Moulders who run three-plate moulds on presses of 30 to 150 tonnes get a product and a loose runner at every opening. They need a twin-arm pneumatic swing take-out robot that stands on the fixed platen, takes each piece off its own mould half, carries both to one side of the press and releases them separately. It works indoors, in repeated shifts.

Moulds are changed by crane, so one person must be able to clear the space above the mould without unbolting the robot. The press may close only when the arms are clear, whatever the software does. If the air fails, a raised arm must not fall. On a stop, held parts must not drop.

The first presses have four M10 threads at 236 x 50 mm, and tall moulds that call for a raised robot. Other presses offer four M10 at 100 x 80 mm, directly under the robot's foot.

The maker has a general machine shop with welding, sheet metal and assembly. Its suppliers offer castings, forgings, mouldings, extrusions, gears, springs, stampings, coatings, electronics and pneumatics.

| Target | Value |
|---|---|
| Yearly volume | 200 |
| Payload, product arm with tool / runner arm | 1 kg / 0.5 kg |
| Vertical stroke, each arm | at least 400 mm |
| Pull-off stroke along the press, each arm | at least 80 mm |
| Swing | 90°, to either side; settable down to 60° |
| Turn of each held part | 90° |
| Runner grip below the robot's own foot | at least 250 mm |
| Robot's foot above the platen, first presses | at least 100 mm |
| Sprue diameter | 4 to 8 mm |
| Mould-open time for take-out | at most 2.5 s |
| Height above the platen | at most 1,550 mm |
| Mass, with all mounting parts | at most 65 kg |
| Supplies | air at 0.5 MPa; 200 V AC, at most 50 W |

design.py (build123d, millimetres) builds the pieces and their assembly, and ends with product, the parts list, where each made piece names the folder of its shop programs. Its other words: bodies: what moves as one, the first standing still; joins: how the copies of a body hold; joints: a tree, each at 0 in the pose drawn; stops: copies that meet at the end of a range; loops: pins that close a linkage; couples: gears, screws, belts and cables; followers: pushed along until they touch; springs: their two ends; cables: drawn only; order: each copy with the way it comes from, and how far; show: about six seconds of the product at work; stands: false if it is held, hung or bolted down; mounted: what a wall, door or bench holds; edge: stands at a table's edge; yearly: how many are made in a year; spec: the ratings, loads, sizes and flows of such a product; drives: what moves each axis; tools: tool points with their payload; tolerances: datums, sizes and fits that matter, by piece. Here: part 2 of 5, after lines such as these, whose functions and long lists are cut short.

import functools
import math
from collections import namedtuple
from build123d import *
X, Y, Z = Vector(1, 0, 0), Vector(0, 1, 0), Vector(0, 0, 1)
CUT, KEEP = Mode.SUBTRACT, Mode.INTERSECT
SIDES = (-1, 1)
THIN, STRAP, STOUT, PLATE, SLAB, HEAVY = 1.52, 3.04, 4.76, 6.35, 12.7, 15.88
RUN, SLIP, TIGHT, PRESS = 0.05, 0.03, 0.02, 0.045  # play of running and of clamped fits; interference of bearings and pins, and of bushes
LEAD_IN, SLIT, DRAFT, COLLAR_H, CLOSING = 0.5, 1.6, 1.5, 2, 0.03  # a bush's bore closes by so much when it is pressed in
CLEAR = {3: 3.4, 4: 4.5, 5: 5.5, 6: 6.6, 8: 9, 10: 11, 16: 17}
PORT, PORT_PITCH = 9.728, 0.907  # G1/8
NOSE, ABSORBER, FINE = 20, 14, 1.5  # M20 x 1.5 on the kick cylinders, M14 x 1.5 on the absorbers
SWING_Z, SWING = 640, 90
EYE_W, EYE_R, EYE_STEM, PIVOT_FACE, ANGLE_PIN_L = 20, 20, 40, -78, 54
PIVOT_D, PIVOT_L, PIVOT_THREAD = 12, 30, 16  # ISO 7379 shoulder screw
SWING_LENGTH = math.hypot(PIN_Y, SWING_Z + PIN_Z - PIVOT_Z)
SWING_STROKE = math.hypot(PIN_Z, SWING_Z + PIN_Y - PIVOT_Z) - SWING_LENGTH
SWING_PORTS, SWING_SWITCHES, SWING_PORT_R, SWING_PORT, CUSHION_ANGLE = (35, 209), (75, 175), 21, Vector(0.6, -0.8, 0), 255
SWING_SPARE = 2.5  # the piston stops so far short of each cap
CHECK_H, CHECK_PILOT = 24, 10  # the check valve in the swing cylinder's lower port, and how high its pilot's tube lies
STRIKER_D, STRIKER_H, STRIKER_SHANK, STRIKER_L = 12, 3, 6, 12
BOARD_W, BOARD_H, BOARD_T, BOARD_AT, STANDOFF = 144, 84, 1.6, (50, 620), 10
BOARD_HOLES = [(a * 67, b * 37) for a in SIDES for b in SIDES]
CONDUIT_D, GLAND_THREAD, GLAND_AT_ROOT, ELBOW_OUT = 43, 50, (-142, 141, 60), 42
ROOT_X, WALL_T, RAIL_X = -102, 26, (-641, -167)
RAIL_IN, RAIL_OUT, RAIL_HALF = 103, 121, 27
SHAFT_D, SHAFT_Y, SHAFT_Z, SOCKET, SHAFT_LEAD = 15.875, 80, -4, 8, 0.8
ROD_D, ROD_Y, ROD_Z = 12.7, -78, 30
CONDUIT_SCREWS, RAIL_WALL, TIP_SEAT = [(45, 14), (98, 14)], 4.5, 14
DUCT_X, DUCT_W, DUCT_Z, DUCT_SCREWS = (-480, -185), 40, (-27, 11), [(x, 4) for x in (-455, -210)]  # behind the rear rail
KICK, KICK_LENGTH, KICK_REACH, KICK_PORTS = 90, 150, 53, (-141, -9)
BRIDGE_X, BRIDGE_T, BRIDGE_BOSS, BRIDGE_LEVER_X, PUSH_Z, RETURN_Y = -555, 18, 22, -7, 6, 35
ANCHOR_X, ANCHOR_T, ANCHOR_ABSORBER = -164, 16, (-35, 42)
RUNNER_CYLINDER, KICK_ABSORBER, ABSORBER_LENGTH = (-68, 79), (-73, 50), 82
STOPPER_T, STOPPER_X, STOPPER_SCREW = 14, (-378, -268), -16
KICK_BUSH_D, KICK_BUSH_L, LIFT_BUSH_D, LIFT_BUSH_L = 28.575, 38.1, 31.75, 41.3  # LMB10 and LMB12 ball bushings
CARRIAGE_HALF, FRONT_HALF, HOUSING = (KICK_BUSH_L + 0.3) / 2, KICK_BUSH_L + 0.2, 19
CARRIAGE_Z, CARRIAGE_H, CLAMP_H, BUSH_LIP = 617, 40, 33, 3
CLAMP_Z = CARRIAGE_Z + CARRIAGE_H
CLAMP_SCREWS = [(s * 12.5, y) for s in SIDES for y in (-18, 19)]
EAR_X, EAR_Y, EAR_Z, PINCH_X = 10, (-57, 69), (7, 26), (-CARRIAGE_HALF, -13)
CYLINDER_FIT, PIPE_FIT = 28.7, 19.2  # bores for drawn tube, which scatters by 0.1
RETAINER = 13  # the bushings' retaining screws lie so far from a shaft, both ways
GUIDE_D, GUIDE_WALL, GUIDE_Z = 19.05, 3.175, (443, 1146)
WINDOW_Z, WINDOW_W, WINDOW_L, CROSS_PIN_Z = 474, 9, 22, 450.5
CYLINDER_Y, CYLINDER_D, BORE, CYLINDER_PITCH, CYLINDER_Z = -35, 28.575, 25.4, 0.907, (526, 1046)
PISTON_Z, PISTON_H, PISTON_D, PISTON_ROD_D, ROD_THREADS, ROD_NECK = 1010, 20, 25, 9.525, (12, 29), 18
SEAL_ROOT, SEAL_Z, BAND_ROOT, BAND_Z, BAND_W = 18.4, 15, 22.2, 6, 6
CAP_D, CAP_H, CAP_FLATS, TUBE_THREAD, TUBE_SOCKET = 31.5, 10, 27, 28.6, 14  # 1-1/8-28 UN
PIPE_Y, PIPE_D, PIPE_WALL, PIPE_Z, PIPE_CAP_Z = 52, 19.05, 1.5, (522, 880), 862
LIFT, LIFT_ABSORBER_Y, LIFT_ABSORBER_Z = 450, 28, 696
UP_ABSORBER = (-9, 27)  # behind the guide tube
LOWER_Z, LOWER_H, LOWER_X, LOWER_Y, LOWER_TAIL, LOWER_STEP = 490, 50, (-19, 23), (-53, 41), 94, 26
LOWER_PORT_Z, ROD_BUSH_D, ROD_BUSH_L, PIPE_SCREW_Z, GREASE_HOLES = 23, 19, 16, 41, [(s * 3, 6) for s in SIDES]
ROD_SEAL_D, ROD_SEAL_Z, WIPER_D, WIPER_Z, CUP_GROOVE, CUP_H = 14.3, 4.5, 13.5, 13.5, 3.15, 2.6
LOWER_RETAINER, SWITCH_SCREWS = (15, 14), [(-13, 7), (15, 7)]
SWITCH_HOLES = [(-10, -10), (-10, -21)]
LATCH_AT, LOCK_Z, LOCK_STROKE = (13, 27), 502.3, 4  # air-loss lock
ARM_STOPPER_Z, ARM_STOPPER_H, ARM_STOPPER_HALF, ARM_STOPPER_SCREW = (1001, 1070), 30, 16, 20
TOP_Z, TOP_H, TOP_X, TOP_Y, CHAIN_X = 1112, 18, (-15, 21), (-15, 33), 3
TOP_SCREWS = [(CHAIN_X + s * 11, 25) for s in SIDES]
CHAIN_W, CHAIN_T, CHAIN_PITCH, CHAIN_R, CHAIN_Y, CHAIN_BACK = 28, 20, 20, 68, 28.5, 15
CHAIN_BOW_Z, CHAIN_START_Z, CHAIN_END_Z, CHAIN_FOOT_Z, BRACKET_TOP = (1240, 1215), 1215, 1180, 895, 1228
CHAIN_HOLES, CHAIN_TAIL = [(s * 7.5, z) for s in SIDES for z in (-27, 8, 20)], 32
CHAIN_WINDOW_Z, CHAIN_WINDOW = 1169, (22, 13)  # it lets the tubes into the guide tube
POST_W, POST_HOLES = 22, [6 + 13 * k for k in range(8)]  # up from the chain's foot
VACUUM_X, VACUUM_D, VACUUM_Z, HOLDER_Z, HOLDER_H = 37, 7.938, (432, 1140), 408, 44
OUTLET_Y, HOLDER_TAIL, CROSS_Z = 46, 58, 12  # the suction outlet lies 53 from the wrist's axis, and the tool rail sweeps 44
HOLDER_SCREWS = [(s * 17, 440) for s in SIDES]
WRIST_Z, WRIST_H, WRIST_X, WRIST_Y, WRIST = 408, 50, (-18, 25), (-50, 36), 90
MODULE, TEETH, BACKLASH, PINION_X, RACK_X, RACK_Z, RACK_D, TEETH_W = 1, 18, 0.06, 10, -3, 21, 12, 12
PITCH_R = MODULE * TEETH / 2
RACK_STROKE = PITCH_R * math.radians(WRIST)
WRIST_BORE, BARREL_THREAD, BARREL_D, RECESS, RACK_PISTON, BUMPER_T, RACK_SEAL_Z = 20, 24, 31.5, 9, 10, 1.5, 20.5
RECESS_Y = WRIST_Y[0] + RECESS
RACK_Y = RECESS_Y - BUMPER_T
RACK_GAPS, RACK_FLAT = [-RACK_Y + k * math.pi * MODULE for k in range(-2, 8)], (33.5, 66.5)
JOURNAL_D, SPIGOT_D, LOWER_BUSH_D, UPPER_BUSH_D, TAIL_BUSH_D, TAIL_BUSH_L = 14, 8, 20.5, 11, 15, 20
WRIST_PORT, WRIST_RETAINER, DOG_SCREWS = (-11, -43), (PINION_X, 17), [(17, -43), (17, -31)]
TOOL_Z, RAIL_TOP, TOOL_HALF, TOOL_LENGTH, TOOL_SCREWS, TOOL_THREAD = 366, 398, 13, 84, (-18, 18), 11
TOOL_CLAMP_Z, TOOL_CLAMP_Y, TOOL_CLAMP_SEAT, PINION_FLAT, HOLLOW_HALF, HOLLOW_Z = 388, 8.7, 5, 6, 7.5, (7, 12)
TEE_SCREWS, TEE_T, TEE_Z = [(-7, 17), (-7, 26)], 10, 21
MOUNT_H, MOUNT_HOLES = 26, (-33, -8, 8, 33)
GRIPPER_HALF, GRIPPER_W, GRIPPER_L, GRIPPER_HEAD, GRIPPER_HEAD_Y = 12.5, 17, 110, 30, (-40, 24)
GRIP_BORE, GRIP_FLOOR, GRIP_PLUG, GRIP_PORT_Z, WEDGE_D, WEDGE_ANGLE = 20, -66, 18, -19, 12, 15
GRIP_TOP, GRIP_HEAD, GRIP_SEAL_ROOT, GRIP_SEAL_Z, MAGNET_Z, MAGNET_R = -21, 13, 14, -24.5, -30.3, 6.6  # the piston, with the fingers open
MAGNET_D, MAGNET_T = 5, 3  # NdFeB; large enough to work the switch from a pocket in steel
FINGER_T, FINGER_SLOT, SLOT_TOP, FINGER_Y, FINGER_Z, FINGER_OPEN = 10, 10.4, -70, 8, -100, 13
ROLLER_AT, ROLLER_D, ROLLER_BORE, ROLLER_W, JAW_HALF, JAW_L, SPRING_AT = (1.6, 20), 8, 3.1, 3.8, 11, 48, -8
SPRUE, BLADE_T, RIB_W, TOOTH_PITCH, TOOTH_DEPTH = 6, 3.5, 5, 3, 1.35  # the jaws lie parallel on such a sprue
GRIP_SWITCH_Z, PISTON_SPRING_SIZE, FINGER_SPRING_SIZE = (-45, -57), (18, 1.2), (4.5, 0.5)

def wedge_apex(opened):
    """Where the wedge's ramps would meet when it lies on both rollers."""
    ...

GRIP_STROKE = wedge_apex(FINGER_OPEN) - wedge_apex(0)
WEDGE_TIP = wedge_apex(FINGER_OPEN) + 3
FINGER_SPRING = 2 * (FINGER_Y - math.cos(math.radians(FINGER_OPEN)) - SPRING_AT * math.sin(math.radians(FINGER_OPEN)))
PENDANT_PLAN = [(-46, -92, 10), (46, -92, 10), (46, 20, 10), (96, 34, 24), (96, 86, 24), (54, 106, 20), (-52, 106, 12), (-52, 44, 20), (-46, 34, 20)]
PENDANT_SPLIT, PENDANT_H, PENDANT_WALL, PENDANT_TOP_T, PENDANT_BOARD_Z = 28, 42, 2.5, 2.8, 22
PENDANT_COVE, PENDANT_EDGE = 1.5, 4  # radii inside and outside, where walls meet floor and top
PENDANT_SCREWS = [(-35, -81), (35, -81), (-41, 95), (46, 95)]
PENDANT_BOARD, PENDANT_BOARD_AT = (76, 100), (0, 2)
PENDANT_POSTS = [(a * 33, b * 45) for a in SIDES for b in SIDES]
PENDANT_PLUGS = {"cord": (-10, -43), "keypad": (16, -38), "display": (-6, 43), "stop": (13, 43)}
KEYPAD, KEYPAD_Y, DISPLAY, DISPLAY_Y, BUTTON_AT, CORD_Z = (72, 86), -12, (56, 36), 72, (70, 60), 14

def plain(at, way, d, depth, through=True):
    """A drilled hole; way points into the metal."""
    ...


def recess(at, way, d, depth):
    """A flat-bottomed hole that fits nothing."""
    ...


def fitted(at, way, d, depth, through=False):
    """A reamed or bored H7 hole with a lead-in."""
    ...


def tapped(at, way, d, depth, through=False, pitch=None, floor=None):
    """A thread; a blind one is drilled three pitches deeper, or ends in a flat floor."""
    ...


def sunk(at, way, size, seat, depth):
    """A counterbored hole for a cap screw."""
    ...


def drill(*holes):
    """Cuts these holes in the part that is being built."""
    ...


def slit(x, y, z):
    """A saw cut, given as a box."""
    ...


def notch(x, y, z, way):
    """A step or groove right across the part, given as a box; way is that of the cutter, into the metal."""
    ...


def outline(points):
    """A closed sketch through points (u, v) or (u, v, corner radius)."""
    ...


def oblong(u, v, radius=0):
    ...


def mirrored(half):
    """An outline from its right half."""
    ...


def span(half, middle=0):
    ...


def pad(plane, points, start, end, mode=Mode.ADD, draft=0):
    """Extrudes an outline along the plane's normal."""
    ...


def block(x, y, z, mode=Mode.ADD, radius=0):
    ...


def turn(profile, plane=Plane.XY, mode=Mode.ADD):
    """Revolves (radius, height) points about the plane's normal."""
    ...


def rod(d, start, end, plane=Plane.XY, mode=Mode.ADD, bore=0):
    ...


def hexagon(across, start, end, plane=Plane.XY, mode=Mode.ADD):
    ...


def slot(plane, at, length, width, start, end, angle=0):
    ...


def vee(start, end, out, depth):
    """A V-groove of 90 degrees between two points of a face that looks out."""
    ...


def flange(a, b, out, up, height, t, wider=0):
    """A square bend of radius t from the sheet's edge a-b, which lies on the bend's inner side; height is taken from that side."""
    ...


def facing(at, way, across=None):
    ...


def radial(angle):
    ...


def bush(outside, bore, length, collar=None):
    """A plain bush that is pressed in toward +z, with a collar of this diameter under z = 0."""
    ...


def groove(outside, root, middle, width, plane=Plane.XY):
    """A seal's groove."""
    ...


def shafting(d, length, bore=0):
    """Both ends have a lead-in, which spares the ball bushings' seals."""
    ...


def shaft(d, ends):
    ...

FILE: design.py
def make_stop_rod():
    return shaft(ROD_D, (1,))


def make_cylinder_bridge():
    """Holds the product's kick cylinder. It lies on both shafts, and a lever locks it on the rear one."""
    end, low, top = SHAFT_Y + 16, SHAFT_Z - 16, 20
    with BuildPart() as part:
        pad(Plane.XY, [(0, -end), (BRIDGE_T, -end), (BRIDGE_T, end), (-BRIDGE_BOSS, end), (-BRIDGE_BOSS, SHAFT_Y - 16), (0, SHAFT_Y - 16, 8.5)], low, top)
        drill(fitted((BRIDGE_T, -SHAFT_Y, SHAFT_Z), -X, 16, BRIDGE_T, True), fitted((BRIDGE_T, SHAFT_Y, SHAFT_Z), -X, 16, BRIDGE_T + BRIDGE_BOSS, True),
              tapped((BRIDGE_T, 0, PUSH_Z), -X, NOSE, BRIDGE_T, True, FINE), tapped((BRIDGE_T, RETURN_Y, 0), -X, ABSORBER, BRIDGE_T, True, FINE),
              tapped((BRIDGE_LEVER_X, SHAFT_Y, top), -Z, 6, top - SHAFT_Z - 6.5, True))
    return part.part


def make_runner_anchor():
    """The runner's kick cylinder pushes against it. A lever locks it on the front shaft from below."""
    (ay, az), (cy, cz), front = ANCHOR_ABSORBER, RUNNER_CYLINDER, -SHAFT_Y - 14
    with BuildPart() as part:
        pad(Plane.YZ, [(front, -RAIL_HALF, 3), (-SHAFT_Y + 14, -RAIL_HALF, 3), (-SHAFT_Y + 14, 14, 10), (ay + 13, az - 10, 5), (ay + 13, az + 10, 5),
                       (cy + 11, cz + 11, 6), (cy - 12, cz + 11, 6), (front, ROD_Z + 14, 10)], 0, ANCHOR_T)
        drill(fitted((0, -SHAFT_Y, SHAFT_Z), X, 16, ANCHOR_T, True), plain((0, ROD_Y, ROD_Z), X, 13, ANCHOR_T),
              tapped((0, ay, az), X, ABSORBER, ANCHOR_T, True, FINE), tapped((0, cy, cz), X, 8, ANCHOR_T, True),
              tapped((ANCHOR_T / 2, -SHAFT_Y, -RAIL_HALF), Z, 6, RAIL_HALF + SHAFT_Z - 6.5, True))
    return part.part


def make_kick_stopper():
    """A slit clamp on the stop rod, with a face for the absorber."""
    ear, top = STOPPER_SCREW - 7, KICK_ABSORBER[1] - ROD_Z + 9
    with BuildPart() as part:
        pad(Plane.YZ, [(ear, -10, 2), (13, -10, 6), (13, top, 5), (-3, top, 5), (-7, 7, 3.5), (ear, 7, 2)], 0, STOPPER_T)
        slit((0, STOPPER_T), (ear, -5), span(SLIT / 2))
        drill(fitted((STOPPER_T, 0, 0), -X, ROD_D + SLIP, STOPPER_T, True), plain((STOPPER_T / 2, STOPPER_SCREW, 7), -Z, CLEAR[6], 7),
              tapped((STOPPER_T / 2, STOPPER_SCREW, -10), Z, 6, 10, True))
    return part.part


def make_conduit_bracket():
    """On the root bracket's face; its shelf carries the conduit's elbow."""
    (x, y, z), t = GLAND_AT_ROOT, STRAP
    edge = z - 2 * t
    with BuildPart() as part:
        pad(Plane.YZ, [(30, 2, 4), (y - 20, 2, 20), (y + 34, edge - 14, 6), (y + 34, edge), (y - 34, edge), (y - 34, edge - 8, 4), (30, 26, 4)], 0, t)
        flange((0, y - 34, edge), (0, y + 34, edge), Z, -X, ROOT_X - x + 34, t)
        fillet(part.edges().filter_by(Axis.Z).group_by(Axis.X)[0], 30)
        rod(GLAND_THREAD + 0.5, edge, z + 1, Plane((x - ROOT_X, y, 0)), CUT)
        for u, v in CONDUIT_SCREWS:
            rod(6, -1, t + 1, facing((0, u, v), X), CUT)
    return part.part


def make_tube_duct():
    """An open trough for the tubes; y from the rear rail's outer face."""
    t, (low, top) = THIN, DUCT_Z
    with BuildPart() as part:
        block(DUCT_X, (2 * t, DUCT_W - 2 * t), (low, low + t))
        for y, out, high in ((2 * t, -Y, top), (DUCT_W - 2 * t, Y, -2)):
            flange((DUCT_X[0], y, low + t), (DUCT_X[1], y, low + t), out, Z, high - low - t, t)
        for x, z in DUCT_SCREWS:
            rod(5, -1, t + 1, facing((x, 0, z), Y), CUT)
    return part.part


# ================================================================ carriage

def retainers():
    """The screws that keep the kick bushings in: the place on the carriage, and the way out."""
    return [((s * half, side * (SHAFT_Y + RETAINER), SWING_Z + SHAFT_Z + RETAINER - CARRIAGE_Z), s * X)
            for side, half in ((-1, FRONT_HALF), (1, CARRIAGE_HALF)) for s in SIDES]


def make_carriage():
    """Two ball bushings run on the front shaft and one on the rear. The lug takes a kick cylinder's rod."""
    w, f, end, inner, axis = CARRIAGE_HALF, FRONT_HALF, SHAFT_Y + HOUSING + 1, HOUSING - SHAFT_Y, SWING_Z + SHAFT_Z - CARRIAGE_Z
    with BuildPart() as part:
        pad(Plane.XY, [(-f, -end), (f, -end), (f, inner, 2), (w, inner, 8.5), (w, end), (-w, end), (-w, 10, 8.5), (-f, 10, 2), (-f, -10, 2), (-w, -10, 8.5),
                       (-w, inner, 8.5), (-f, inner, 2)], 0, CARRIAGE_H)
        drill(fitted((f, -SHAFT_Y, axis), -X, KICK_BUSH_D, 2 * f, True), fitted((w, SHAFT_Y, axis), -X, KICK_BUSH_D, 2 * w, True),
              fitted((0, 0, CARRIAGE_H), -Z, LIFT_BUSH_D, CARRIAGE_H - BUSH_LIP), plain((0, 0, CARRIAGE_H), -Z, 22, CARRIAGE_H),
              *[plain((0, y, CARRIAGE_H), -Z, d, CARRIAGE_H) for y, d in ((CYLINDER_Y, 29.5), (PIPE_Y, 20), (LIFT_ABSORBER_Y, 15))],
              *[tapped((x, y, CARRIAGE_H), -Z, 5, 12) for x, y in CLAMP_SCREWS],
              *[tapped(at, -out, 4, 9) for at, out in retainers()],
              tapped((-f, 0, SWING_Z + PUSH_Z - CARRIAGE_Z), X, 8, 12))
    return part.part


def make_arm_clamp():
    """One screw across each slit, at 4 N m, grips the cylinder and the hose pipe, and so sets the arm's height. Kick plate and chain post have screws of their own."""
    w, front, rear, middle = CARRIAGE_HALF, EAR_Y[0] - 7, EAR_Y[1] + 7, CLAMP_H / 2
    with BuildPart() as part:
        block(span(w), (front, rear), (0, CLAMP_H), radius=2)
        notch((EAR_X, w), (front, CYLINDER_Y - 15), (0, CLAMP_H), -X)
        notch((-w, PINCH_X[1]), (PIPE_Y - 12, rear), (0, CLAMP_H), X)  # it thins the pipe's jaw, so that this gives
        slit(span(SLIT / 2), (front, CYLINDER_Y - 12), (0, CLAMP_H))
        slit(span(SLIT / 2), (PIPE_Y + 7, rear), (0, CLAMP_H))
        drill(fitted((0, 0, 0), Z, LIFT_BUSH_D, LIFT_BUSH_L + BUSH_LIP - CARRIAGE_H + 0.2), plain((0, 0, 0), Z, 22, CLAMP_H),
              fitted((0, CYLINDER_Y, 0), Z, CYLINDER_FIT, CLAMP_H, True), fitted((0, PIPE_Y, 0), Z, PIPE_FIT, CLAMP_H, True),
              tapped((0, LIFT_ABSORBER_Y, CLAMP_H), -Z, ABSORBER, CLAMP_H, True, FINE),
              *[h for x, y in CLAMP_SCREWS for h in sunk((x, y, CLAMP_H), -Z, 5, 13, CLAMP_H)],
              *[plain((x, y, middle), X, CLEAR[5], -x) for x, y in zip(PINCH_X, EAR_Y)],
              *[h for x, y in zip((EAR_X, w), EAR_Y) for h in (tapped((x, y, middle), -X, 5, x, True), *[tapped((x, y, z), -X, 5, 12) for z in EAR_Z])])
    return part.part


def kick_plate(cylinder):
    """On the clamp's front ear; y from the arm, z from the swing axis. Its middle hole clears the pinch screw's tip."""
    (ay, az), (cy, cz), inner, low = KICK_ABSORBER, RUNNER_CYLINDER, CYLINDER_Y - 16, CLAMP_Z - SWING_Z + 1
    head = [(cy + 16, cz + 16, 12), (cy - 17, cz + 16, 12)] if cylinder else [(inner, az + 12, 4), (ay - 12, az + 12, 8)]
    with BuildPart() as part:
        pad(Plane.YZ, [(EAR_Y[0] - 7, low, 2), (inner, low, 2), *head, (ay - 12, az - 11, 6), (EAR_Y[0] - 7, az - 11, 3)], 0, PLATE)
        drill(tapped((PLATE, ay, az), -X, ABSORBER, PLATE, True, FINE),
              *[plain((PLATE, EAR_Y[0], CLAMP_Z - SWING_Z + z), -X, CLEAR[5], PLATE) for z in (*EAR_Z, CLAMP_H / 2)])
        if cylinder:
            drill(plain((PLATE, cy, cz), -X, NOSE + 0.5, PLATE))
    return part.part


def make_product_kick_plate():
    return kick_plate(False)


def make_runner_kick_plate():
    return kick_plate(True)


def make_chain_post():
    """On the clamp's rear ear; z from the clamp's underside. The chain's fixed end is screwed to its side, higher up when the arm is set higher."""
    w, far, foot, front, arm = POST_W, CHAIN_Y + 2 * CHAIN_R, CHAIN_FOOT_Z - CLAMP_Z, 96, 176
    (inner, back), top = span(w / 2, far), foot + POST_HOLES[0] + POST_HOLES[-1]
    with BuildPart() as part:
        pad(Plane.YZ, [(EAR_Y[1] - 7, 1, 2), (front, 1, 4), (front + w, 34, 6), (front + w, arm - w, 5), (back, arm - w, 5), (back, top, 3), (inner, top, 3),
                       (inner, arm, 5), (front, arm, 5), (front, CLAMP_H, 4), (EAR_Y[1] - 7, CLAMP_H, 2)], 0, PLATE)
        drill(*[plain((PLATE, EAR_Y[1], z), -X, CLEAR[5], PLATE) for z in EAR_Z], *[plain((PLATE, far, foot + z), -X, CLEAR[4], PLATE) for z in POST_HOLES])
    return part.part


# ================================================================ arm: the part that stays in the carriage

def make_lower_block():
    """The lift cylinder's rod end. It also holds the lower ball bushing, the hose pipe, the lock, and the absorber that ends the stroke up."""
    h = LOWER_H
    with BuildPart() as part:
        block(LOWER_X, (LOWER_Y[0], LOWER_TAIL), (0, h))
        notch(LOWER_X, (LOWER_Y[1], LOWER_TAIL), (0, LOWER_STEP), Z)
        drill(fitted((0, 0, 0), Z, LIFT_BUSH_D, LIFT_BUSH_L), plain((0, 0, 0), Z, 22, h),
              plain((*LATCH_AT, 0), Z, 11, 27, False), tapped((*LOWER_RETAINER, 0), Z, 4, 9), tapped((*UP_ABSORBER, 0), Z, ABSORBER, h, True, FINE),
              tapped((0, CYLINDER_Y, h), -Z, TUBE_THREAD, TUBE_SOCKET - 2, pitch=CYLINDER_PITCH, floor=TUBE_SOCKET),
              recess((0, CYLINDER_Y, h), -Z, 24, h - ROD_BUSH_L), fitted((0, CYLINDER_Y, ROD_BUSH_L), -Z, ROD_BUSH_D, ROD_BUSH_L, True),
              fitted((0, PIPE_Y, h), -Z, PIPE_FIT, LOWER_Z + h - PIPE_Z[0]), plain((0, PIPE_Y, h), -Z, 16, h - LOWER_STEP),
              tapped((0, LOWER_Y[0], LOWER_PORT_Z), Y, PORT, 9, True, PORT_PITCH), *[tapped((x, LOWER_Y[0], z), Y, 4, 7) for x, z in SWITCH_SCREWS],
              tapped((LATCH_AT[0], LOWER_Y[1], LOCK_Z - LOWER_Z), -Y, 10, 12, True, 1),
              tapped((LOWER_X[1], PIPE_Y, PIPE_SCREW_Z), -X, 6, LOWER_X[1] - 8, True), *[plain((LOWER_X[0], y, z), X, 3, 5) for y, z in GREASE_HOLES])
    return part.part


def make_cylinder_tube():
    """Both ends are threaded 1-1/8-28 UN, and are sealed with thread sealant."""
    r, pilot, bore, length = CYLINDER_D / 2, 13.7, BORE / 2, CYLINDER_Z[1] - CYLINDER_Z[0]
    with BuildPart() as part:
        turn([(bore, 0), (pilot, 0), (pilot, 2), (r, 2.6), (r, length - 2.6), (pilot, length - 2), (pilot, length), (bore + 0.4, length), (bore, length - 1.5)])
    return part.part


def make_cylinder_cap():
    """From the tube's top. A spanner takes it off, and the piston then comes out upward."""
    r = CAP_D / 2
    with BuildPart() as part:
        turn([(0, -TUBE_SOCKET), (r, -TUBE_SOCKET), (r, CAP_H - 1), (r - 1, CAP_H), (0, CAP_H)])
        for side in SIDES:
            notch(span(r), sorted((side * CAP_FLATS / 2, side * r)), (CAP_H - 7, CAP_H), -Z)
        drill(tapped((0, 0, -TUBE_SOCKET), Z, TUBE_THREAD, TUBE_SOCKET - 2, pitch=CYLINDER_PITCH, floor=TUBE_SOCKET),
              tapped((0, 0, CAP_H), -Z, PORT, CAP_H, True, PORT_PITCH))
    return part.part


def make_piston():
    """A lock nut holds it on the rod's shoulder, with sealant. It runs on its wear band, 0.15 under the bore, of which the height clamp takes 0.04."""
    r = PISTON_D / 2
    with BuildPart() as part:
        turn([(0, 0), (r - 0.8, 0), (r, 0.8), (r, PISTON_H - 0.8), (r - 0.8, PISTON_H), (0, PISTON_H)])
        groove(PISTON_D, SEAL_ROOT, SEAL_Z, CUP_GROOVE)
        groove(PISTON_D, BAND_ROOT, BAND_Z, BAND_W + 0.2)
        drill(plain((0, 0, 0), Z, 6.1, PISTON_H))
    return part.part


def make_piston_rod():
    """From the wrist block's top: M8 with a jam nut below, M6 above. Thread and tommy hole are smaller than the seal's lips, and a cone leads these onto the chrome."""
    (low, high), r, length = ROD_THREADS, PISTON_ROD_D / 2, PISTON_Z - WRIST_Z - WRIST_H
    with BuildPart() as part:
        turn([(0, -low), (3.2, -low), (4, 0.8 - low), (4, ROD_NECK), (r, ROD_NECK + 3), (r, length - 0.2), (r - 0.2, length),
              (3, length), (3, length + high - 0.6), (2.4, length + high), (0, length + high)])
        drill(plain((-4, 0, ROD_NECK - 5), X, 3, 8))
    return part.part


def make_rod_bush():
    """Pressed in from the cylinder's side, with sealant, so that the air holds it on its collar. It has grooves for the rod's seal and its wiper."""
    with BuildPart() as part:
        bush(ROD_BUSH_D, PISTON_ROD_D + RUN, ROD_BUSH_L, ROD_BUSH_D + 2.5)
        rod(ROD_SEAL_D, *span(CUP_GROOVE / 2, ROD_SEAL_Z), mode=CUT)
        rod(WIPER_D, *span(1, WIPER_Z), mode=CUT)
        rod(WIPER_D - 2, WIPER_Z, ROD_BUSH_L, mode=CUT)
    return part.part


def make_hose_pipe():
    with BuildPart() as part:
        rod(PIPE_D, 0, PIPE_Z[1] - PIPE_Z[0], bore=PIPE_D - 2 * PIPE_WALL)
    return part.part


def make_switch_bracket():
    """On the lower block's front; z from that block's underside."""
    with BuildPart() as part:
        pad(Plane.XZ, [(LOWER_X[0], 13, 2), (LOWER_X[0], -28, 2), (0, -28, 2), (0, -6, 3), (LOWER_X[1] - 2, -6, 2), (LOWER_X[1] - 2, 13, 2)], 0, STRAP)
        drill(*[plain((x, -STRAP, z), Y, CLEAR[4], STRAP) for x, z in SWITCH_SCREWS], *[tapped((x, -STRAP, z), Y, 3, STRAP, True) for x, z in SWITCH_HOLES])
    return part.part


# ================================================================ arm: the part that goes down

def make_guide_tube():
    """Pressed into the wrist block, and pinned through both. The wrist's tubes run down inside it and leave by the window."""
    with BuildPart() as part:
        shafting(GUIDE_D, GUIDE_Z[1] - GUIDE_Z[0], GUIDE_D - 2 * GUIDE_WALL)
        slot(Plane.YZ, (0, WINDOW_Z - GUIDE_Z[0]), WINDOW_L, WINDOW_W, -GUIDE_D / 2, -4, 90)
        drill(fitted((-GUIDE_D / 2, 0, CROSS_PIN_Z - GUIDE_Z[0]), X, 5 - TIGHT, GUIDE_D, True))
    return part.part


def make_arm_stopper():
    """A slit clamp on the guide tube; its tail lands on the absorber."""
    w, h, tail = ARM_STOPPER_HALF, ARM_STOPPER_H, LIFT_ABSORBER_Y + 7
    with BuildPart() as part:
        pad(Plane.XY, mirrored([(w, -w, 8), (w, tail, 2)]), 0, h)
        slit(span(SLIT / 2), (7, tail), (0, h))
        drill(fitted((0, 0, 0), Z, GUIDE_D + SLIP, h, True), plain((w, ARM_STOPPER_SCREW, h / 2), -X, CLEAR[6], w), tapped((-w, ARM_STOPPER_SCREW, h / 2), X, 6, w, True))
    return part.part


def top_block(vacuum):
    (x0, x1), (y0, y1), reach = TOP_X, TOP_Y, VACUUM_X + 8
    side = [(reach, y0, 2), (reach, 12, 2), (x1, 12, 8)] if vacuum else [(x1, y0, 2)]
    with BuildPart() as part:
        pad(Plane.XY, [(x0, y0, 2), *side, (x1, y1, 2), (x0, y1, 2)], 0, TOP_H)
        drill(fitted((0, 0, 0), Z, GUIDE_D + SLIP, TOP_H, True), *[tapped((x, y, TOP_H), -Z, 4, 9) for x, y in TOP_SCREWS],
              tapped((0, y1, TOP_H / 2), -Y, 6, y1 - 8, True))
        if vacuum:
            drill(plain((VACUUM_X, 0, TOP_H), -Z, 8.2, TOP_H))
    return part.part


def make_product_top_block():
    return top_block(True)


def make_runner_top_block():
    return top_block(False)


def make_chain_bracket():
    """Stands on the top block, behind the guide tube."""
    t, back, base = STOUT, CHAIN_BACK, TOP_Z + TOP_H
    with BuildPart() as part:
        pad(Plane.XZ, [(TOP_X[0], 2 * t), (TOP_X[1], 2 * t), (TOP_X[1], BRACKET_TOP - base, 2), (TOP_X[0], BRACKET_TOP - base, 2)], -back, t - back)
        flange((TOP_X[0], back, 2 * t), (TOP_X[1], back, 2 * t), -Z, Y, TOP_Y[1] - back, t)
        slot(Plane.XZ, (CHAIN_X, CHAIN_WINDOW_Z - base), *CHAIN_WINDOW, -back - 1, t + 1 - back, 90)
        drill(*[plain((CHAIN_X + u, back - t, CHAIN_END_Z + z - base), Y, CLEAR[3], t) for u, z in CHAIN_HOLES], *[plain((x, y, t), -Z, CLEAR[4], t) for x, y in TOP_SCREWS])
    return part.part


def make_vacuum_pipe():
    with BuildPart() as part:
        rod(VACUUM_D, 0, VACUUM_Z[1] - VACUUM_Z[0], bore=VACUUM_D - 2)
    return part.part


def make_pipe_holder():
    """On the product wrist's side; the vacuum pipe is bonded into its top. A plugged cross hole leads back to the outlet, clear of the turning tool."""
    x, h, socket = VACUUM_X - WRIST_X[1], HOLDER_H, VACUUM_Z[0] - HOLDER_Z
    with BuildPart() as part:
        pad(Plane.YZ, [(-23, 0, 2), (HOLDER_TAIL, 0, 2), (HOLDER_TAIL, 20, 2), (23, 20, 8.5), (23, h, 2), (-23, h, 2)], 0, x + 10)
        drill(fitted((x, 0, h), -Z, 8, h - socket), plain((x, 0, h), -Z, 6, h - CROSS_Z + 1, False),
              tapped((x, HOLDER_TAIL, CROSS_Z), -Y, 8, 10, floor=HOLDER_TAIL - OUTLET_Y), plain((x, HOLDER_TAIL, CROSS_Z), -Y, 6.8, HOLDER_TAIL, False),
              tapped((x, OUTLET_Y, 0), Z, PORT, 8, pitch=PORT_PITCH), plain((x, OUTLET_Y, 0), Z, 6, CROSS_Z + 2, False),
              *[d for y, z in HOLDER_SCREWS for d in sunk((x + 10, y, z - HOLDER_Z), -X, 4, x + 2, x + 10)])
    return part.part


def make_latch_post():
    """The lock's pin goes under its head when the air fails."""
    neck = LOCK_Z - WRIST_Z - WRIST_H + 3.5
    with BuildPart() as part:
        turn([(0, -10), (2.4, -10), (3, -9.4), (3, -2), (2.3, -2), (2.3, 0), (5, 0), (5, neck - 8), (3, neck - 8), (3, neck), (5, neck), (5, neck + 3), (2, neck + 8), (0, neck + 8)])
        drill(plain((-5, 0, 10), X, 3, 10))
    return part.part

# ================================================================ wrist and tools

def make_wrist_block():
    """Joins guide tube and piston rod, and houses the wrist's rack and pinion."""
    (x0, x1), (y0, y1), h, gear = WRIST_X, WRIST_Y, WRIST_H, RACK_Z + TEETH_W / 2
    with BuildPart() as part:
        block(WRIST_X, WRIST_Y, (0, h))
        notch(WRIST_X, (y0, -30), (0, 5), Z)
        drill(recess((PINION_X, 0, 0), Z, 25, COLLAR_H), tapped((*WRIST_RETAINER, 0), Z, 4, 9),
              fitted((PINION_X, 0, COLLAR_H), Z, LOWER_BUSH_D, gear + 0.5 - COLLAR_H), fitted((PINION_X, 0, gear + 0.5), Z, UPPER_BUSH_D, 5.7),
              fitted((0, 0, h), -Z, GUIDE_D - PRESS, WRIST_Z + h - GUIDE_Z[0]), tapped((0, CYLINDER_Y, h), -Z, 8, ROD_THREADS[0] + 1),
              tapped((*LATCH_AT, h), -Z, 6, 11), *[tapped((x, y, h), -Z, 3, 7) for x, y in DOG_SCREWS],
              tapped((*WRIST_PORT, h), -Z, 5, 6), plain((*WRIST_PORT, h), -Z, 2.5, h - RACK_Z - 6),
              tapped((RACK_X, y0, RACK_Z), Y, BARREL_THREAD, RECESS - 1.5, pitch=1, floor=RECESS),
              fitted((RACK_X, RECESS_Y, RACK_Z), Y, RACK_D, y1 - RECESS_Y, True), fitted((RACK_X, y1, RACK_Z), -Y, TAIL_BUSH_D, TAIL_BUSH_L),
              fitted((x1, 0, CROSS_PIN_Z - WRIST_Z), -X, 5 - TIGHT, x1 - x0, True), *[tapped((x1, y, z - WRIST_Z), -X, 4, 8) for y, z in HOLDER_SCREWS])
    return part.part


def make_wrist_barrel():
    """From its shoulder on the wrist block; M24 x 1, with thread sealant."""
    r, thread, floor, end = BARREL_D / 2, BARREL_THREAD / 2, RACK_PISTON + 2 * BUMPER_T - RECESS + RACK_STROKE, 32
    with BuildPart() as part:
        turn([(WRIST_BORE / 2 + 0.5, -6), (thread - 0.5, -6), (thread, -5.5), (thread, -1.6), (thread - 0.7, -1.6), (thread - 0.7, 0), (r, 0), (r, end - 1), (r - 1, end),
              (0, end), (0, floor), (WRIST_BORE / 2, floor), (WRIST_BORE / 2, -5)])
        drill(tapped((0, 0, end), -Z, 5, 7, floor=end - floor), *[plain((0, s * 11, end), -Z, 3, 4, False) for s in SIDES])
    return part.part


def make_wrist_piston():
    """From its face on the rack's shoulder; sealed on the stud with thread sealant. A bumper is bonded to each face."""
    r = WRIST_BORE / 2 - RUN
    with BuildPart() as part:
        turn([(0, -RACK_PISTON), (r - 0.5, -RACK_PISTON), (r, 0.5 - RACK_PISTON), (r, -0.5), (r - 0.5, 0), (0, 0)])
        groove(WRIST_BORE, 16.8, -RACK_PISTON / 2, 2.65)
        drill(tapped((0, 0, 0), -Z, 6, RACK_PISTON, True))
    return part.part


def make_wrist_rack():
    """From the shoulder of its M6 stud; the teeth point along +x."""
    r, end = (RACK_D - RUN) / 2, WRIST_Y[1] - RACK_Y - 1
    line, lean = PINION_X - RACK_X - PITCH_R, math.tan(math.radians(20))
    with BuildPart() as part:
        turn([(0, -9), (2.4, -9), (3, -8.4), (3, -2), (2.3, -2), (2.3, 0), (r - 0.5, 0), (r, 0.5), (r, end - 0.8), (r - 0.8, end), (0, end)])
        groove(RACK_D, 9.6, RACK_SEAL_Z, 2)
        notch((line + MODULE, r), span(r), RACK_FLAT, -X)
        half = math.pi * MODULE / 4 + BACKLASH / 2
        for z in RACK_GAPS:
            gap = [(line + depth, z + side * (half + depth * lean)) for side, depth in ((-1, 1.1), (-1, -1.25), (1, -1.25), (1, 1.1))]
            pad(Plane.XZ, gap, *span(RACK_D), CUT)
    return part.part


def tooth_gaps():
    """Between involute teeth of 20 degrees; one tooth points along +x."""
    angle, root, out = math.radians(20), PITCH_R - 1.25 * MODULE, PITCH_R + 1.3 * MODULE
    base = PITCH_R * math.cos(angle)
    roll = lambda r: math.sqrt(max(r * r / base / base - 1, 0)) - math.acos(min(base / r, 1))
    half = (math.pi * MODULE / 2 - BACKLASH) / 2 / PITCH_R + math.tan(angle) - angle
    point = lambda r, k, side: radial(math.degrees(2 * math.pi * k / TEETH + side * (half - roll(r)))) * r
    radii = [base + (out - base) * i / 4 for i in range(5)]
    with BuildSketch() as sketch:
        for k in range(TEETH):
            with BuildLine():
                Spline([point(r, k, 1) for r in radii])
                Line(point(out, k, 1), point(out, k + 1, -1))
                Spline([point(r, k + 1, -1) for r in reversed(radii)])
                Polyline(point(base, k + 1, -1), point(root, k + 1, -1), point(root, k, 1), point(base, k, 1))
            make_face()
    return sketch.sketch


def make_wrist_pinion():
    """From the wrist block's underside. The tool rail's clamp screw lies across one flat; for a swing to the other side, the rail goes on the other and the tubes are swapped."""
    (low, high), r, spigot, end = span(TEETH_W / 2, RACK_Z), (JOURNAL_D - RUN) / 2, (SPIGOT_D - RUN) / 2, TOOL_Z + HOLLOW_Z[1] - WRIST_Z
    with BuildPart() as part:
        turn([(0, end), (r - 0.5, end), (r, end + 0.5), (r, low), (PITCH_R + MODULE, low), (PITCH_R + MODULE, high), (spigot, high),
              (spigot, high + 5), (spigot - 0.5, high + 5.5), (0, high + 5.5)])
        extrude(Plane.XY.offset(low) * tooth_gaps(), TEETH_W, Z, mode=CUT)
        flat, across = (PINION_FLAT, r), span(3.2, TOOL_CLAMP_Z - WRIST_Z)
        notch(span(r), flat, across, -Y)
        notch(flat, span(r), across, -X)
    return part.part


def make_lower_bush():
    """The pinion and the tool hang on it; a washer over its collar keeps it in."""
    with BuildPart() as part:
        bush(LOWER_BUSH_D, JOURNAL_D, RACK_Z - TEETH_W / 2 - COLLAR_H - 0.1, 24.6)
    return part.part


def make_upper_bush():
    with BuildPart() as part:
        bush(UPPER_BUSH_D, SPIGOT_D, 6)
    return part.part


def make_tail_bush():
    with BuildPart() as part:
        bush(TAIL_BUSH_D, RACK_D, TAIL_BUSH_L)
    return part.part


def make_switch_dog():
    with BuildPart() as part:
        block(span(7, DOG_SCREWS[0][0] - 1), (-72, DOG_SCREWS[1][1] + 6), (0, STRAP), radius=2)
        for at in DOG_SCREWS:
            rod(3.6, 0, STRAP, Plane((*at, 0)), CUT)
    return part.part


def tool_rail_section():
    h, w = RAIL_TOP - TOOL_Z, TOOL_HALF
    return mirrored([(w - 3, 0), (w, 3), (w, 7), (w - 2.5, 8), (w - 2.5, 10), (w, 11), (w, 14), (w - 1.5, 15), (w, 16), (w, h - 4), (w - 4, h)])


def make_tool_rail():
    """Slit down to its hollow, so that one screw clamps it on the pinion."""
    h, w, screw = RAIL_TOP - TOOL_Z, TOOL_HALF, (TOOL_CLAMP_Y, TOOL_CLAMP_Z - TOOL_Z)
    with BuildPart() as part:
        pad(Plane.XZ, tool_rail_section(), *span(TOOL_LENGTH / 2))
        pad(Plane.XZ, oblong(span(HOLLOW_HALF), HOLLOW_Z, 1.5), *span(TOOL_LENGTH / 2), CUT)
        slit(span(SLIT / 2), span(TOOL_LENGTH / 2), (HOLLOW_Z[1] - 1, h))
        drill(fitted((0, 0, h), -Z, JOURNAL_D, h - HOLLOW_Z[1] + 0.5), *[d for y in TOOL_SCREWS for d in sunk((0, y, h), -Z, 5, h - HOLLOW_Z[0], h)],
              *sunk((w, *screw), -X, 5, TOOL_CLAMP_SEAT, w), tapped((-w, *screw), X, 5, w, True), *[tapped((x, -TOOL_LENGTH / 2, z), Y, 3, 7) for x, z in TEE_SCREWS])
    return part.part


def make_tool_mount():
    """The user's suction plate is screwed to its side, and hangs down to the depth of the runner's jaws."""
    with BuildPart() as part:
        block(span(TOOL_HALF), span(TOOL_LENGTH / 2 - 1), (-MOUNT_H, 0), radius=2)
        for y in TOOL_SCREWS:
            notch((-TOOL_HALF, 2 - TOOL_HALF), span(3.5, y * 1.2), (-MOUNT_H, 0), X)
        drill(*[tapped((0, y, 0), -Z, 5, TOOL_THREAD) for y in TOOL_SCREWS], *[tapped((-TOOL_HALF, y, -MOUNT_H + 9), X, 5, 12) for y in MOUNT_HOLES])
    return part.part


def make_gripper_body():
    w, (front, rear) = GRIPPER_HALF, GRIPPER_HEAD_Y
    with BuildPart() as part:
        pad(Plane.YZ, [(front, 0), (rear, 0), (rear, -GRIPPER_HEAD + 6), (GRIPPER_W, -GRIPPER_HEAD, 8), (GRIPPER_W, -GRIPPER_L, 4), (-GRIPPER_W, -GRIPPER_L, 4),
                       (-GRIPPER_W, -GRIPPER_HEAD, 6), (front, -GRIPPER_HEAD, 2)], *span(w))
        slit(span(FINGER_SLOT / 2), GRIPPER_HEAD_Y, (-GRIPPER_L, SLOT_TOP))
        drill(fitted((0, 0, 0), -Z, GRIP_BORE, -GRIP_FLOOR), fitted((0, 0, GRIP_FLOOR), -Z, WEDGE_D, GRIPPER_L + GRIP_FLOOR, True),
              *[tapped((0, y, 0), -Z, 5, TOOL_THREAD) for y in TOOL_SCREWS],
              tapped((0, front, GRIP_PORT_Z), Y, 5, 6), plain((0, front, GRIP_PORT_Z), Y, 3.2, -front - GRIP_BORE / 2 + 1),
              plain((w, 0, GRIP_FLOOR + 3), -X, 2, w - GRIP_BORE / 2 + 1),  # breather
              *[fitted((w, s * FINGER_Y, FINGER_Z), -X, 4 - TIGHT, 2 * w, True) for s in SIDES], *[tapped((7, -GRIPPER_W, z), Y, 3, 5) for z in GRIP_SWITCH_Z])
    return part.part


def make_gripper_plug():
    """The tool rail holds it in; its boss is the piston's upper stop."""
    r = (GRIP_BORE - RUN) / 2
    with BuildPart() as part:
        turn([(0, 0), (r, 0), (r, 3 - GRIP_PLUG), (r - 1, 2 - GRIP_PLUG), (5, 2 - GRIP_PLUG), (5, GRIP_TOP), (0, GRIP_TOP)])
        groove(GRIP_BORE, 16.8, -7, 2.65)
    return part.part


def make_gripper_piston():
    """Piston and wedge in one; z from the gripper's top, with the fingers open. Each roller bears on a flat ramp, and a magnet faces the switch either way round."""
    head, stem, top, slope, apex = GRIP_BORE / 2 - RUN, (WEDGE_D - RUN) / 2, GRIP_TOP, math.tan(math.radians(WEDGE_ANGLE)), wedge_apex(FINGER_OPEN)
    seat, stop = top - GRIP_HEAD, GRIP_FLOOR + GRIP_STROKE
    with BuildPart() as part:
        turn([(0, top), (head - 0.5, top), (head, top - 0.5), (head, seat + 0.5), (head - 0.5, seat), (7.2, seat), (7.2, stop), (stem, stop),
              (stem, WEDGE_TIP + 0.5), (stem - 0.5, WEDGE_TIP), (0, WEDGE_TIP)])
        groove(GRIP_BORE, GRIP_SEAL_ROOT, GRIP_SEAL_Z, CUP_GROOVE)
        for side in SIDES:
            pad(Plane.YZ, [(0, apex), (side * 7, apex), (side * 7, apex + 7 / slope)], *span(WEDGE_D), CUT)
        drill(*[recess((0, s * head, MAGNET_Z), -s * Y, MAGNET_D + 0.1, head - MAGNET_R) for s in SIDES])
    return part.part


def jaw_face():
    """From a finger's tip; its y runs up the jaw, and its z looks at the sprue."""
    return facing((0, -FINGER_Y, -JAW_L), Vector(0, -JAW_L, SPRUE / 2), X)


def jaw_grooves():
    """From where to where they run. They cross, and leave pointed teeth."""
    rows, face = [TOOTH_PITCH * (k + 0.6) for k in range(7)], jaw_face()
    runs = [((-JAW_HALF - 2, v), (JAW_HALF + 2, v)) for v in rows] + [((TOOTH_PITCH * k, -2), (TOOTH_PITCH * k, rows[-1])) for k in range(-3, 4)]
    return [[face.from_local_coords(point) for point in run] for run in runs]


def make_finger():
    """From its pivot, shut; the jaw faces -y, and has a rib on its back."""
    (ry, rz), jaw, t, face = ROLLER_AT, -FINGER_Y, FINGER_T / 2, jaw_face()
    _, *relief = face.from_local_coords((0, 13, -BLADE_T - 6))
    with BuildPart() as part:
        pad(Plane.YZ, [(jaw + SPRUE / 2, 0, 6), (ry - 3.2, rz + 3.2, 3), (ry + 3.2, rz + 3.2, 3), (5, 0, 6), (4, -13), (jaw + 5, -JAW_L, 1), (jaw, -JAW_L)], *span(JAW_HALF))
        for side in SIDES:
            notch(sorted((side * t, side * JAW_HALF)), span(10), (-13, rz + 4), -side * X)
            slot(Plane.YZ, tuple(relief), 42, 12, *sorted((side * RIB_W / 2, side * JAW_HALF)), face.y_dir.get_angle(Y))
        for start, end in jaw_grooves():
            vee(start, end, face.z_dir, TOOTH_DEPTH)
        slit(span(ROLLER_W / 2 + 0.1), span(10), (rz - 6, rz + 4))
        drill(fitted((t, 0, 0), -X, 4.1, FINGER_T, True), fitted((t, ry, rz), -X, 3 - TIGHT, FINGER_T, True), recess((0, -6, SPRING_AT), Y, 6, 5))
    return part.part


def make_roller():
    with BuildPart() as part:
        rod(ROLLER_D, *span(ROLLER_W / 2), bore=ROLLER_BORE)
    return part.part


def make_piston_spring():
    outside, wire = PISTON_SPRING_SIZE
    with BuildPart() as part:
        rod(outside, 0, GRIP_TOP - GRIP_HEAD - GRIP_FLOOR, bore=outside - 2 * wire)
    return part.part


def make_finger_spring():
    outside, wire = FINGER_SPRING_SIZE
    with BuildPart() as part:
        rod(outside, 0, FINGER_SPRING - 1, bore=outside - 2 * wire)
    return part.part


# ================================================================ boards and pendant

def board(size, holes):
    with BuildPart() as part:
        block(span(size[0] / 2), span(size[1] / 2), (0, BOARD_T))
        for at in holes:
            rod(3.2, 0, BOARD_T, Plane((*at, 0)), CUT)
    return part.part


def make_relay_board():
    return board((BOARD_W, BOARD_H), BOARD_HOLES)


def make_pendant_board():
    return board(PENDANT_BOARD, PENDANT_POSTS)


def pendant_shell(inset, start, end):
    """The pendant's plan, so far inside its outline at the parting, with draft."""
    plan = offset(outline(PENDANT_PLAN), -inset, mode=Mode.PRIVATE) if inset else outline(PENDANT_PLAN)
    return Solid.extrude_taper(Pos(0, 0, start) * (plan.face() if end > start else -plan.face()), Z * (end - start), DRAFT)


def boss(at, d, tip, root, mode=Mode.ADD):
    """A moulded post or a core pin, d across at its tip."""
    turn([(0, tip), (d / 2, tip), (d / 2 + abs(root - tip) * math.tan(math.radians(0.6)), root), (0, root)], Plane((*at, 0)), mode)


def pendant_room(rim, floor):
    """A shell's hollow, with a cove all round its floor."""
    with BuildPart() as room:
        add(pendant_shell(PENDANT_WALL, rim, floor))
        fillet(room.edges().filter_by_position(Axis.Z, *span(0.1, floor)), PENDANT_COVE)
    return room.part


def base_room():
    return pendant_room(PENDANT_SPLIT, PENDANT_WALL)


def cover_room():
    return pendant_room(0, PENDANT_H - PENDANT_SPLIT - PENDANT_TOP_T)


def make_pendant_base():
    w, (bx, by) = PENDANT_WALL, PENDANT_BOARD_AT
    with BuildPart() as part:
        add(pendant_shell(0, PENDANT_SPLIT, 0))
        fillet(part.edges().group_by(Axis.Z)[0], PENDANT_EDGE)
        add(base_room(), mode=CUT)
        for at in PENDANT_SCREWS:
            boss(at, 10, PENDANT_SPLIT, 1)
            boss(at, 6.5, PENDANT_SPLIT - 3, 0, CUT)
            rod(3.4, 0, PENDANT_SPLIT, Plane((*at, 0)), CUT)
        for u, v in PENDANT_POSTS:
            boss((bx + u, by + v), 6, PENDANT_BOARD_Z, 1)
            boss((bx + u, by + v), 2.2, PENDANT_BOARD_Z - 10, PENDANT_BOARD_Z, CUT)
            boss((bx + u, by + v), 3.4, PENDANT_BOARD_Z - 12, 0, CUT)
        drill(plain((0, PENDANT_PLAN[0][1], CORD_Z), Y, 12.3, w + 1))
    return part.part


def make_pendant_cover():
    h = PENDANT_H - PENDANT_SPLIT
    with BuildPart() as part:
        add(pendant_shell(0, 0, h))
        fillet(part.edges().group_by(Axis.Z)[-1], PENDANT_EDGE)
        add(cover_room(), mode=CUT)
        for at in PENDANT_SCREWS:
            boss(at, 6, 0, h - 2)
            boss(at, 2.2, 10, 0, CUT)
        block(span(KEYPAD[0] / 2 + 0.4), span(KEYPAD[1] / 2 + 0.4, KEYPAD_Y), (h - 1, h), CUT, 3)
        block(span(13, PENDANT_PLUGS["keypad"][0]), span(1.5, KEYPAD_Y - 32), (0, h), CUT, 1)  # for the keypad's tail
        block(span(DISPLAY[0] / 2 + 0.5), span(DISPLAY[1] / 2 + 0.5, DISPLAY_Y), (0, h), CUT, 1)
        rod(16.3, 0, h, Plane((*BUTTON_AT, 0)), CUT)
    return part.part


# ================================================================ standard parts and bought units

@functools.cache
def cap_screw(d, length):
    head, key = {3: (5.5, 2.5), 4: (7, 3), 5: (8.5, 4), 6: (10, 5), 8: (13, 6)}[d]
    with BuildPart() as part:
        turn([(0, -length), (d / 2 - 0.5, -length), (d / 2, 0.5 - length), (d / 2, 0), (head / 2, 0), (head / 2, 0.9 * d), (head / 2 - 0.1 * d, d), (0, d)])
        hexagon(key, 0.45 * d, d, mode=CUT)
    return part.part


@functools.cache
def button_screw(d, length):
    head, high, key = {2.9: (5.5, 2.4, 2), 3: (5.7, 1.65, 2), 4: (7.6, 2.2, 2.5), 5: (9.5, 2.75, 3), 6: (10.5, 3.3, 4)}[d]
    with BuildPart() as part:
        turn([(0, -length), (d / 2 - 0.4, -length), (d / 2, 0.4 - length), (d / 2, 0), (head / 2, 0), (head / 2, 0.2 * high), (0.4 * head, 0.7 * high), (0.25 * head, high), (0, high)])
        hexagon(key, 0.35 * high, high, mode=CUT)
    return part.part


@functools.cache
def hex_bolt(d, length):
    across, high = {8: (13, 5.3), 10: (16, 6.4), 16: (24, 10)}[d]
    with BuildPart() as part:
        hexagon(across, 0, high)
        turn([(0, -length), (d / 2 - 0.6, -length), (d / 2, 0.6 - length), (d / 2, 0), (0, 0)])
    return part.part


@functools.cache
def set_screw(d, length):
    with BuildPart() as part:
        turn([(0, 0), (d / 2, 0), (d / 2, 0.6 - length), (d / 2 - 0.6, -length), (0, -length)])
        hexagon(d / 2, -0.39 * d, 0, mode=CUT)
    return part.part


@functools.cache
def nut(d, across, high):
    with BuildPart() as part:
        hexagon(across, 0, high)
        rod(d, 0, high, mode=CUT)
    return part.part


@functools.cache
def ring(bore, outside, high):
    with BuildPart() as part:
        rod(outside, 0, high, bore=bore)
    return part.part


@functools.cache
def dowel(d, length):
    with BuildPart() as part:
        turn([(0, 0), (0.4 * d, 0), (d / 2, 0.1 * d), (d / 2, length - 0.1 * d), (0.4 * d, length), (0, length)])
    return part.part


@functools.cache
def o_ring(bore, cord):
    with BuildPart() as part:
        Torus((bore + cord) / 2, cord / 2)
    return part.part


@functools.cache
def u_cup(bore, outside):
    """A lip seal between these diameters, as it is before fitting; its lips point up."""
    a, b, h = bore / 2, outside / 2, CUP_H / 2
    with BuildPart() as part:
        turn([(a + 0.1, -h), (b - 0.1, -h), (b + 0.25, h), (b - 0.5, h), ((a + b) / 2, 0), (a + 0.5, h), (a - 0.25, h)])
    return part.part


def piston_seal():
    """It has a lip for each side, and is drawn as it is before fitting."""
    root, r, h = SEAL_ROOT / 2, BORE / 2, CUP_H / 2
    half = [(root, h), (root + 1.2, h), (root + 2, h / 2), (r - 0.4, h), (r + 0.4, h)]
    with BuildPart() as part:
        turn([*half, (r - 0.1, 0), *[(a, -z) for a, z in reversed(half)]])
    return part.part


def wear_band():
    with BuildPart() as part:
        rod(BORE - 0.15, 0, BAND_W, bore=BAND_ROOT + RUN)
        block((0, BORE), span(0.75), (0, BAND_W), CUT)
    return part.part


def rod_wiper():
    """From its groove's middle; the lip points down, out of the bush."""
    r, b = WIPER_D / 2, PISTON_ROD_D / 2
    with BuildPart() as part:
        turn([(b + 0.3, 0.9), (r, 0.9), (r, -0.9), (r - 1.1, -0.9), (b + 0.4, -3), (b - 0.2, -3)])
    return part.part


def wrist_bumper():
    """Its grooves let the air onto the whole piston."""
    with BuildPart() as part:
        rod(18, 0, BUMPER_T, bore=RACK_D)
        for u, v in ((9, 0.6), (0.6, 9)):
            block(span(u), span(v), (BUMPER_T - 0.5, BUMPER_T), CUT)
    return part.part


def piston_nut():
    with BuildPart() as part:
        hexagon(10, 0, 5.2)
        turn([(0, 5.2), (4.7, 5.2), (4, 7), (0, 7)])
        rod(6, 0, 7, mode=CUT)
    return part.part


@functools.cache
def outer_ring(inner, outside, width):
    """A ball bearing's outer ring with its balls and shields."""
    r, race = inner / 2 + 0.3, 0.42 * outside
    with BuildPart() as part:
        turn([(r, 0.3), (race, 0.3), (race, 0), (outside / 2, 0), (outside / 2, width), (race, width), (race, width - 0.3), (r, width - 0.3)])
    return part.part


def inner_ring(bore, outside, width, edge):
    """A ball bearing's inner ring, whose rounded edges clear the shaft's fillet."""
    with BuildPart() as part:
        turn([(bore / 2, 0, edge), (outside / 2, 0), (outside / 2, width), (bore / 2, width, edge)])
    return part.part


@functools.cache
def ball_bushing(bore, outside, length):
    with BuildPart() as part:
        rod(outside - 0.01, 0, length, bore=bore + 0.04)
        for z in (5, length - 5):
            groove(outside, outside - 1.6, z, 1.4)
    return part.part


def clinch_nut():
    with BuildPart() as part:
        turn([(2, -0.9), (2.7, -0.9), (2.7, 0), (3.95, 0), (3.95, 2), (2, 2)])
    return part.part


def cable_gland():
    with BuildPart() as part:
        hexagon(15, 0, 3.5)
        turn([(0, -8), (6, -8), (6, 5.5), (8.35, 5.5), (8.35, 16), (6, 22), (0, 22)])
        rod(6.5, -8, 22, mode=CUT)
    return part.part


def shoulder_screw():
    r, end = (PIVOT_D - SLIP) / 2, -PIVOT_L - PIVOT_THREAD
    with BuildPart() as part:
        turn([(0, end), (4.3, end), (5, end + 0.7), (5, -PIVOT_L), (r, -PIVOT_L), (r, 0), (9, 0), (9, 8), (8, 9), (0, 9)])
        hexagon(6, 4, 9, mode=CUT)
    return part.part


def ratchet_lever():
    """Its socket stays on the lock screw's head."""
    with BuildPart() as part:
        turn([(0, 0), (17, 0), (18, 1), (18, 20), (16, 22), (0, 22)])
        rod(12, 10, 240, facing((0, 0, 15), X))
        hexagon(24.1, 0, 8, mode=CUT)
    return part.part


def lever_grip():
    with BuildPart() as part:
        turn([(6, 0), (12, 0), (12, 4), (10.5, 6), (11.5, 40, 200), (11, 102, 4), (0, 102), (0, 95), (6, 95)])
    return part.part


@functools.cache
def clamp_lever(length):
    """An adjustable lever with an M6 stud; the handle points along +x."""
    with BuildPart() as part:
        turn([(0, -length), (2.5, -length), (3, 0.5 - length), (3, 0), (5, 0), (6, 3), (6, 16, 2), (0, 16)])
        pad(Plane.XZ, [(2, 6), (68, 13, 2.5), (68, 20, 2.5), (2, 15)], *span(4))
    return part.part


def swing_cylinder():
    """40 x 105, from its pivot. The swing's stops leave 100 of that stroke."""
    with BuildPart() as part:
        turn([(0, 22), (22, 22), (23, 23), (23, 48), (21, 50), (21, 194), (23, 196), (23, 221), (22, 222), (12, 222), (12, 226), (0, 226)])
        pad(Plane.YZ, oblong(span(13), (-13, 40), 12), *span(9.8))
        rod(12.03, -10, 10, Plane.YZ, CUT)
        rod(40, 60 - SWING_SPARE, 90 + SWING_STROKE + SWING_SPARE, mode=CUT)
        rod(14.05, 100, 226, mode=CUT)
        for z in SWING_PORTS:
            rod(17, SWING_PORT_R, 25, facing((0, 0, z), SWING_PORT), CUT)
            rod(PORT, SWING_PORT_R - 9, 25, facing((0, 0, z), SWING_PORT), CUT)
            needle = facing((0, 0, z), radial(CUSHION_ANGLE))  # it sets the end's air cushion
            rod(7, 20, 25, needle, CUT, bore=5)
            hexagon(2.5, 20.5, 25, needle, CUT)
    return part.part


def swing_rod():
    with BuildPart() as part:
        rod(39.9, 60, 90)
        rod(14, 60, SWING_LENGTH - EYE_STEM + 15)
    return part.part


def band_switch():
    with BuildPart() as part:
        rod(44, -4, 4)
        block(span(5), (-32, -18), span(14), radius=1.5)
        rod(42, -15, 15, mode=CUT)
    return part.part


def kick_cylinder():
    """20 x 90, from its front face."""
    with BuildPart() as part:
        turn([(0, -KICK_LENGTH), (12.5, -KICK_LENGTH), (13.5, 1 - KICK_LENGTH), (13.5, 19 - KICK_LENGTH), (12, 21 - KICK_LENGTH), (12, -21), (13.5, -19), (13.5, 0),
              (NOSE / 2, 0), (NOSE / 2, 16), (0, 16)])
        rod(20, -38 - KICK, -22, mode=CUT)
        rod(8.05, -30, 16, mode=CUT)
        for z in KICK_PORTS:
            rod(17, 12, 15, facing((0, 0, z), X), CUT)
            rod(PORT, 4.6, 15, facing((0, 0, z), X), CUT)
    return part.part


def kick_rod():
    with BuildPart() as part:
        rod(19.9, -38 - KICK, -22 - KICK)
        rod(8, -38 - KICK, KICK_REACH)
    return part.part


def absorber(length=ABSORBER_LENGTH):
    """From its nose, a sleeve on which the work stops while the plunger still has 1 mm to go. The plunger is drawn pushed in, as one solid with the body"""
    r, end = ABSORBER / 2, -length
    with BuildPart() as part:
        turn([(0, 0), (4, 0), (4, -5), (4.4, -5), (4.4, 0), (r - 0.5, 0), (r, -0.5), (r, end + 1), (r - 1, end), (0, end)])
    return part.part


def striker():
    """A rest button, from under its head."""
    r, shank = STRIKER_D / 2, STRIKER_SHANK / 2
    with BuildPart() as part:
        turn([(0, -STRIKER_L), (shank - 0.5, -STRIKER_L), (shank, 1 - STRIKER_L), (shank, 0), (r, 0), (r, STRIKER_H - 0.3), (r - 0.3, STRIKER_H), (0, STRIKER_H)])
    return part.part


def lock_cylinder():
    """From its shoulder; a spring puts its pin out, and the supply air draws it in."""
    with BuildPart() as part:
        turn([(0, -26), (6.5, -26), (7, -25.5), (7, 0), (5, 0), (5, 7), (0, 7)])
        rod(10, -11 - LOCK_STROKE, -5, mode=CUT)
        rod(5.05, -6, 7, mode=CUT)
        rod(4, -26, -18, mode=CUT)
    return part.part


def lock_pin():
    with BuildPart() as part:
        rod(9.9, -11, -5)
        rod(5, -11, LOWER_Y[1] - LATCH_AT[1] - 3.2)
    return part.part


def check_valve():
    """Pilot-operated, from the port's face; a speed controller sits in its top. The pilot's tube leaves along +x, and the hand vent's button looks the other way."""
    with BuildPart() as part:
        rod(PORT, -6.5, 0)
        hexagon(14, 0, 5)
        rod(18, 5, CHECK_H)
        rod(8, 0, 17, facing((0, 0, CHECK_PILOT), X))
        rod(6, 0, 12, facing((0, 0, CHECK_PILOT), -X))
        rod(4, 6, 17, facing((0, 0, CHECK_PILOT), X), CUT)
        rod(PORT, CHECK_H - 8, CHECK_H, mode=CUT)
        rod(3, -6.5, CHECK_H - 8, mode=CUT)
    return part.part


def controller_stem():
    """A speed controller's G1/8 stem with its needle and lock nut."""
    with BuildPart() as part:
        hexagon(12, 0, 5)
        turn([(1.5, -6.5), (PORT / 2, -6.5), (PORT / 2, 0), (5, 0), (5, 22), (2, 22), (2, 31), (4.5, 31), (4.5, 36), (0, 36), (0, 12), (1.5, 12)])
        hexagon(10, 19, 25)
    return part.part


def controller_body(tube):
    with BuildPart() as part:
        rod(14.5, 5, 19)
        rod(tube + 5, 0, 24, facing((0, 0, 12), X))
        rod(10, 5, 19, mode=CUT)
        rod(tube, 8, 24, facing((0, 0, 12), X), CUT)
    return part.part


@functools.cache
def elbow(thread, length, tube, high, reach):
    """A swivel push-in elbow; the tube leaves along +x."""
    with BuildPart() as part:
        rod(thread, -length, 0)
        hexagon(thread + 3, 0, 3)
        turn([(0, 3), (tube / 2 + 2.5, 3), (tube / 2 + 2.5, high + tube / 2 + 2.5, 2), (0, high + tube / 2 + 2.5)])
        rod(tube + 4, 0, reach, facing((0, 0, high), X))
        rod(tube, 0, reach, facing((0, 0, high), X), CUT)
        rod(thread / 2, -length, high, mode=CUT)
    return part.part
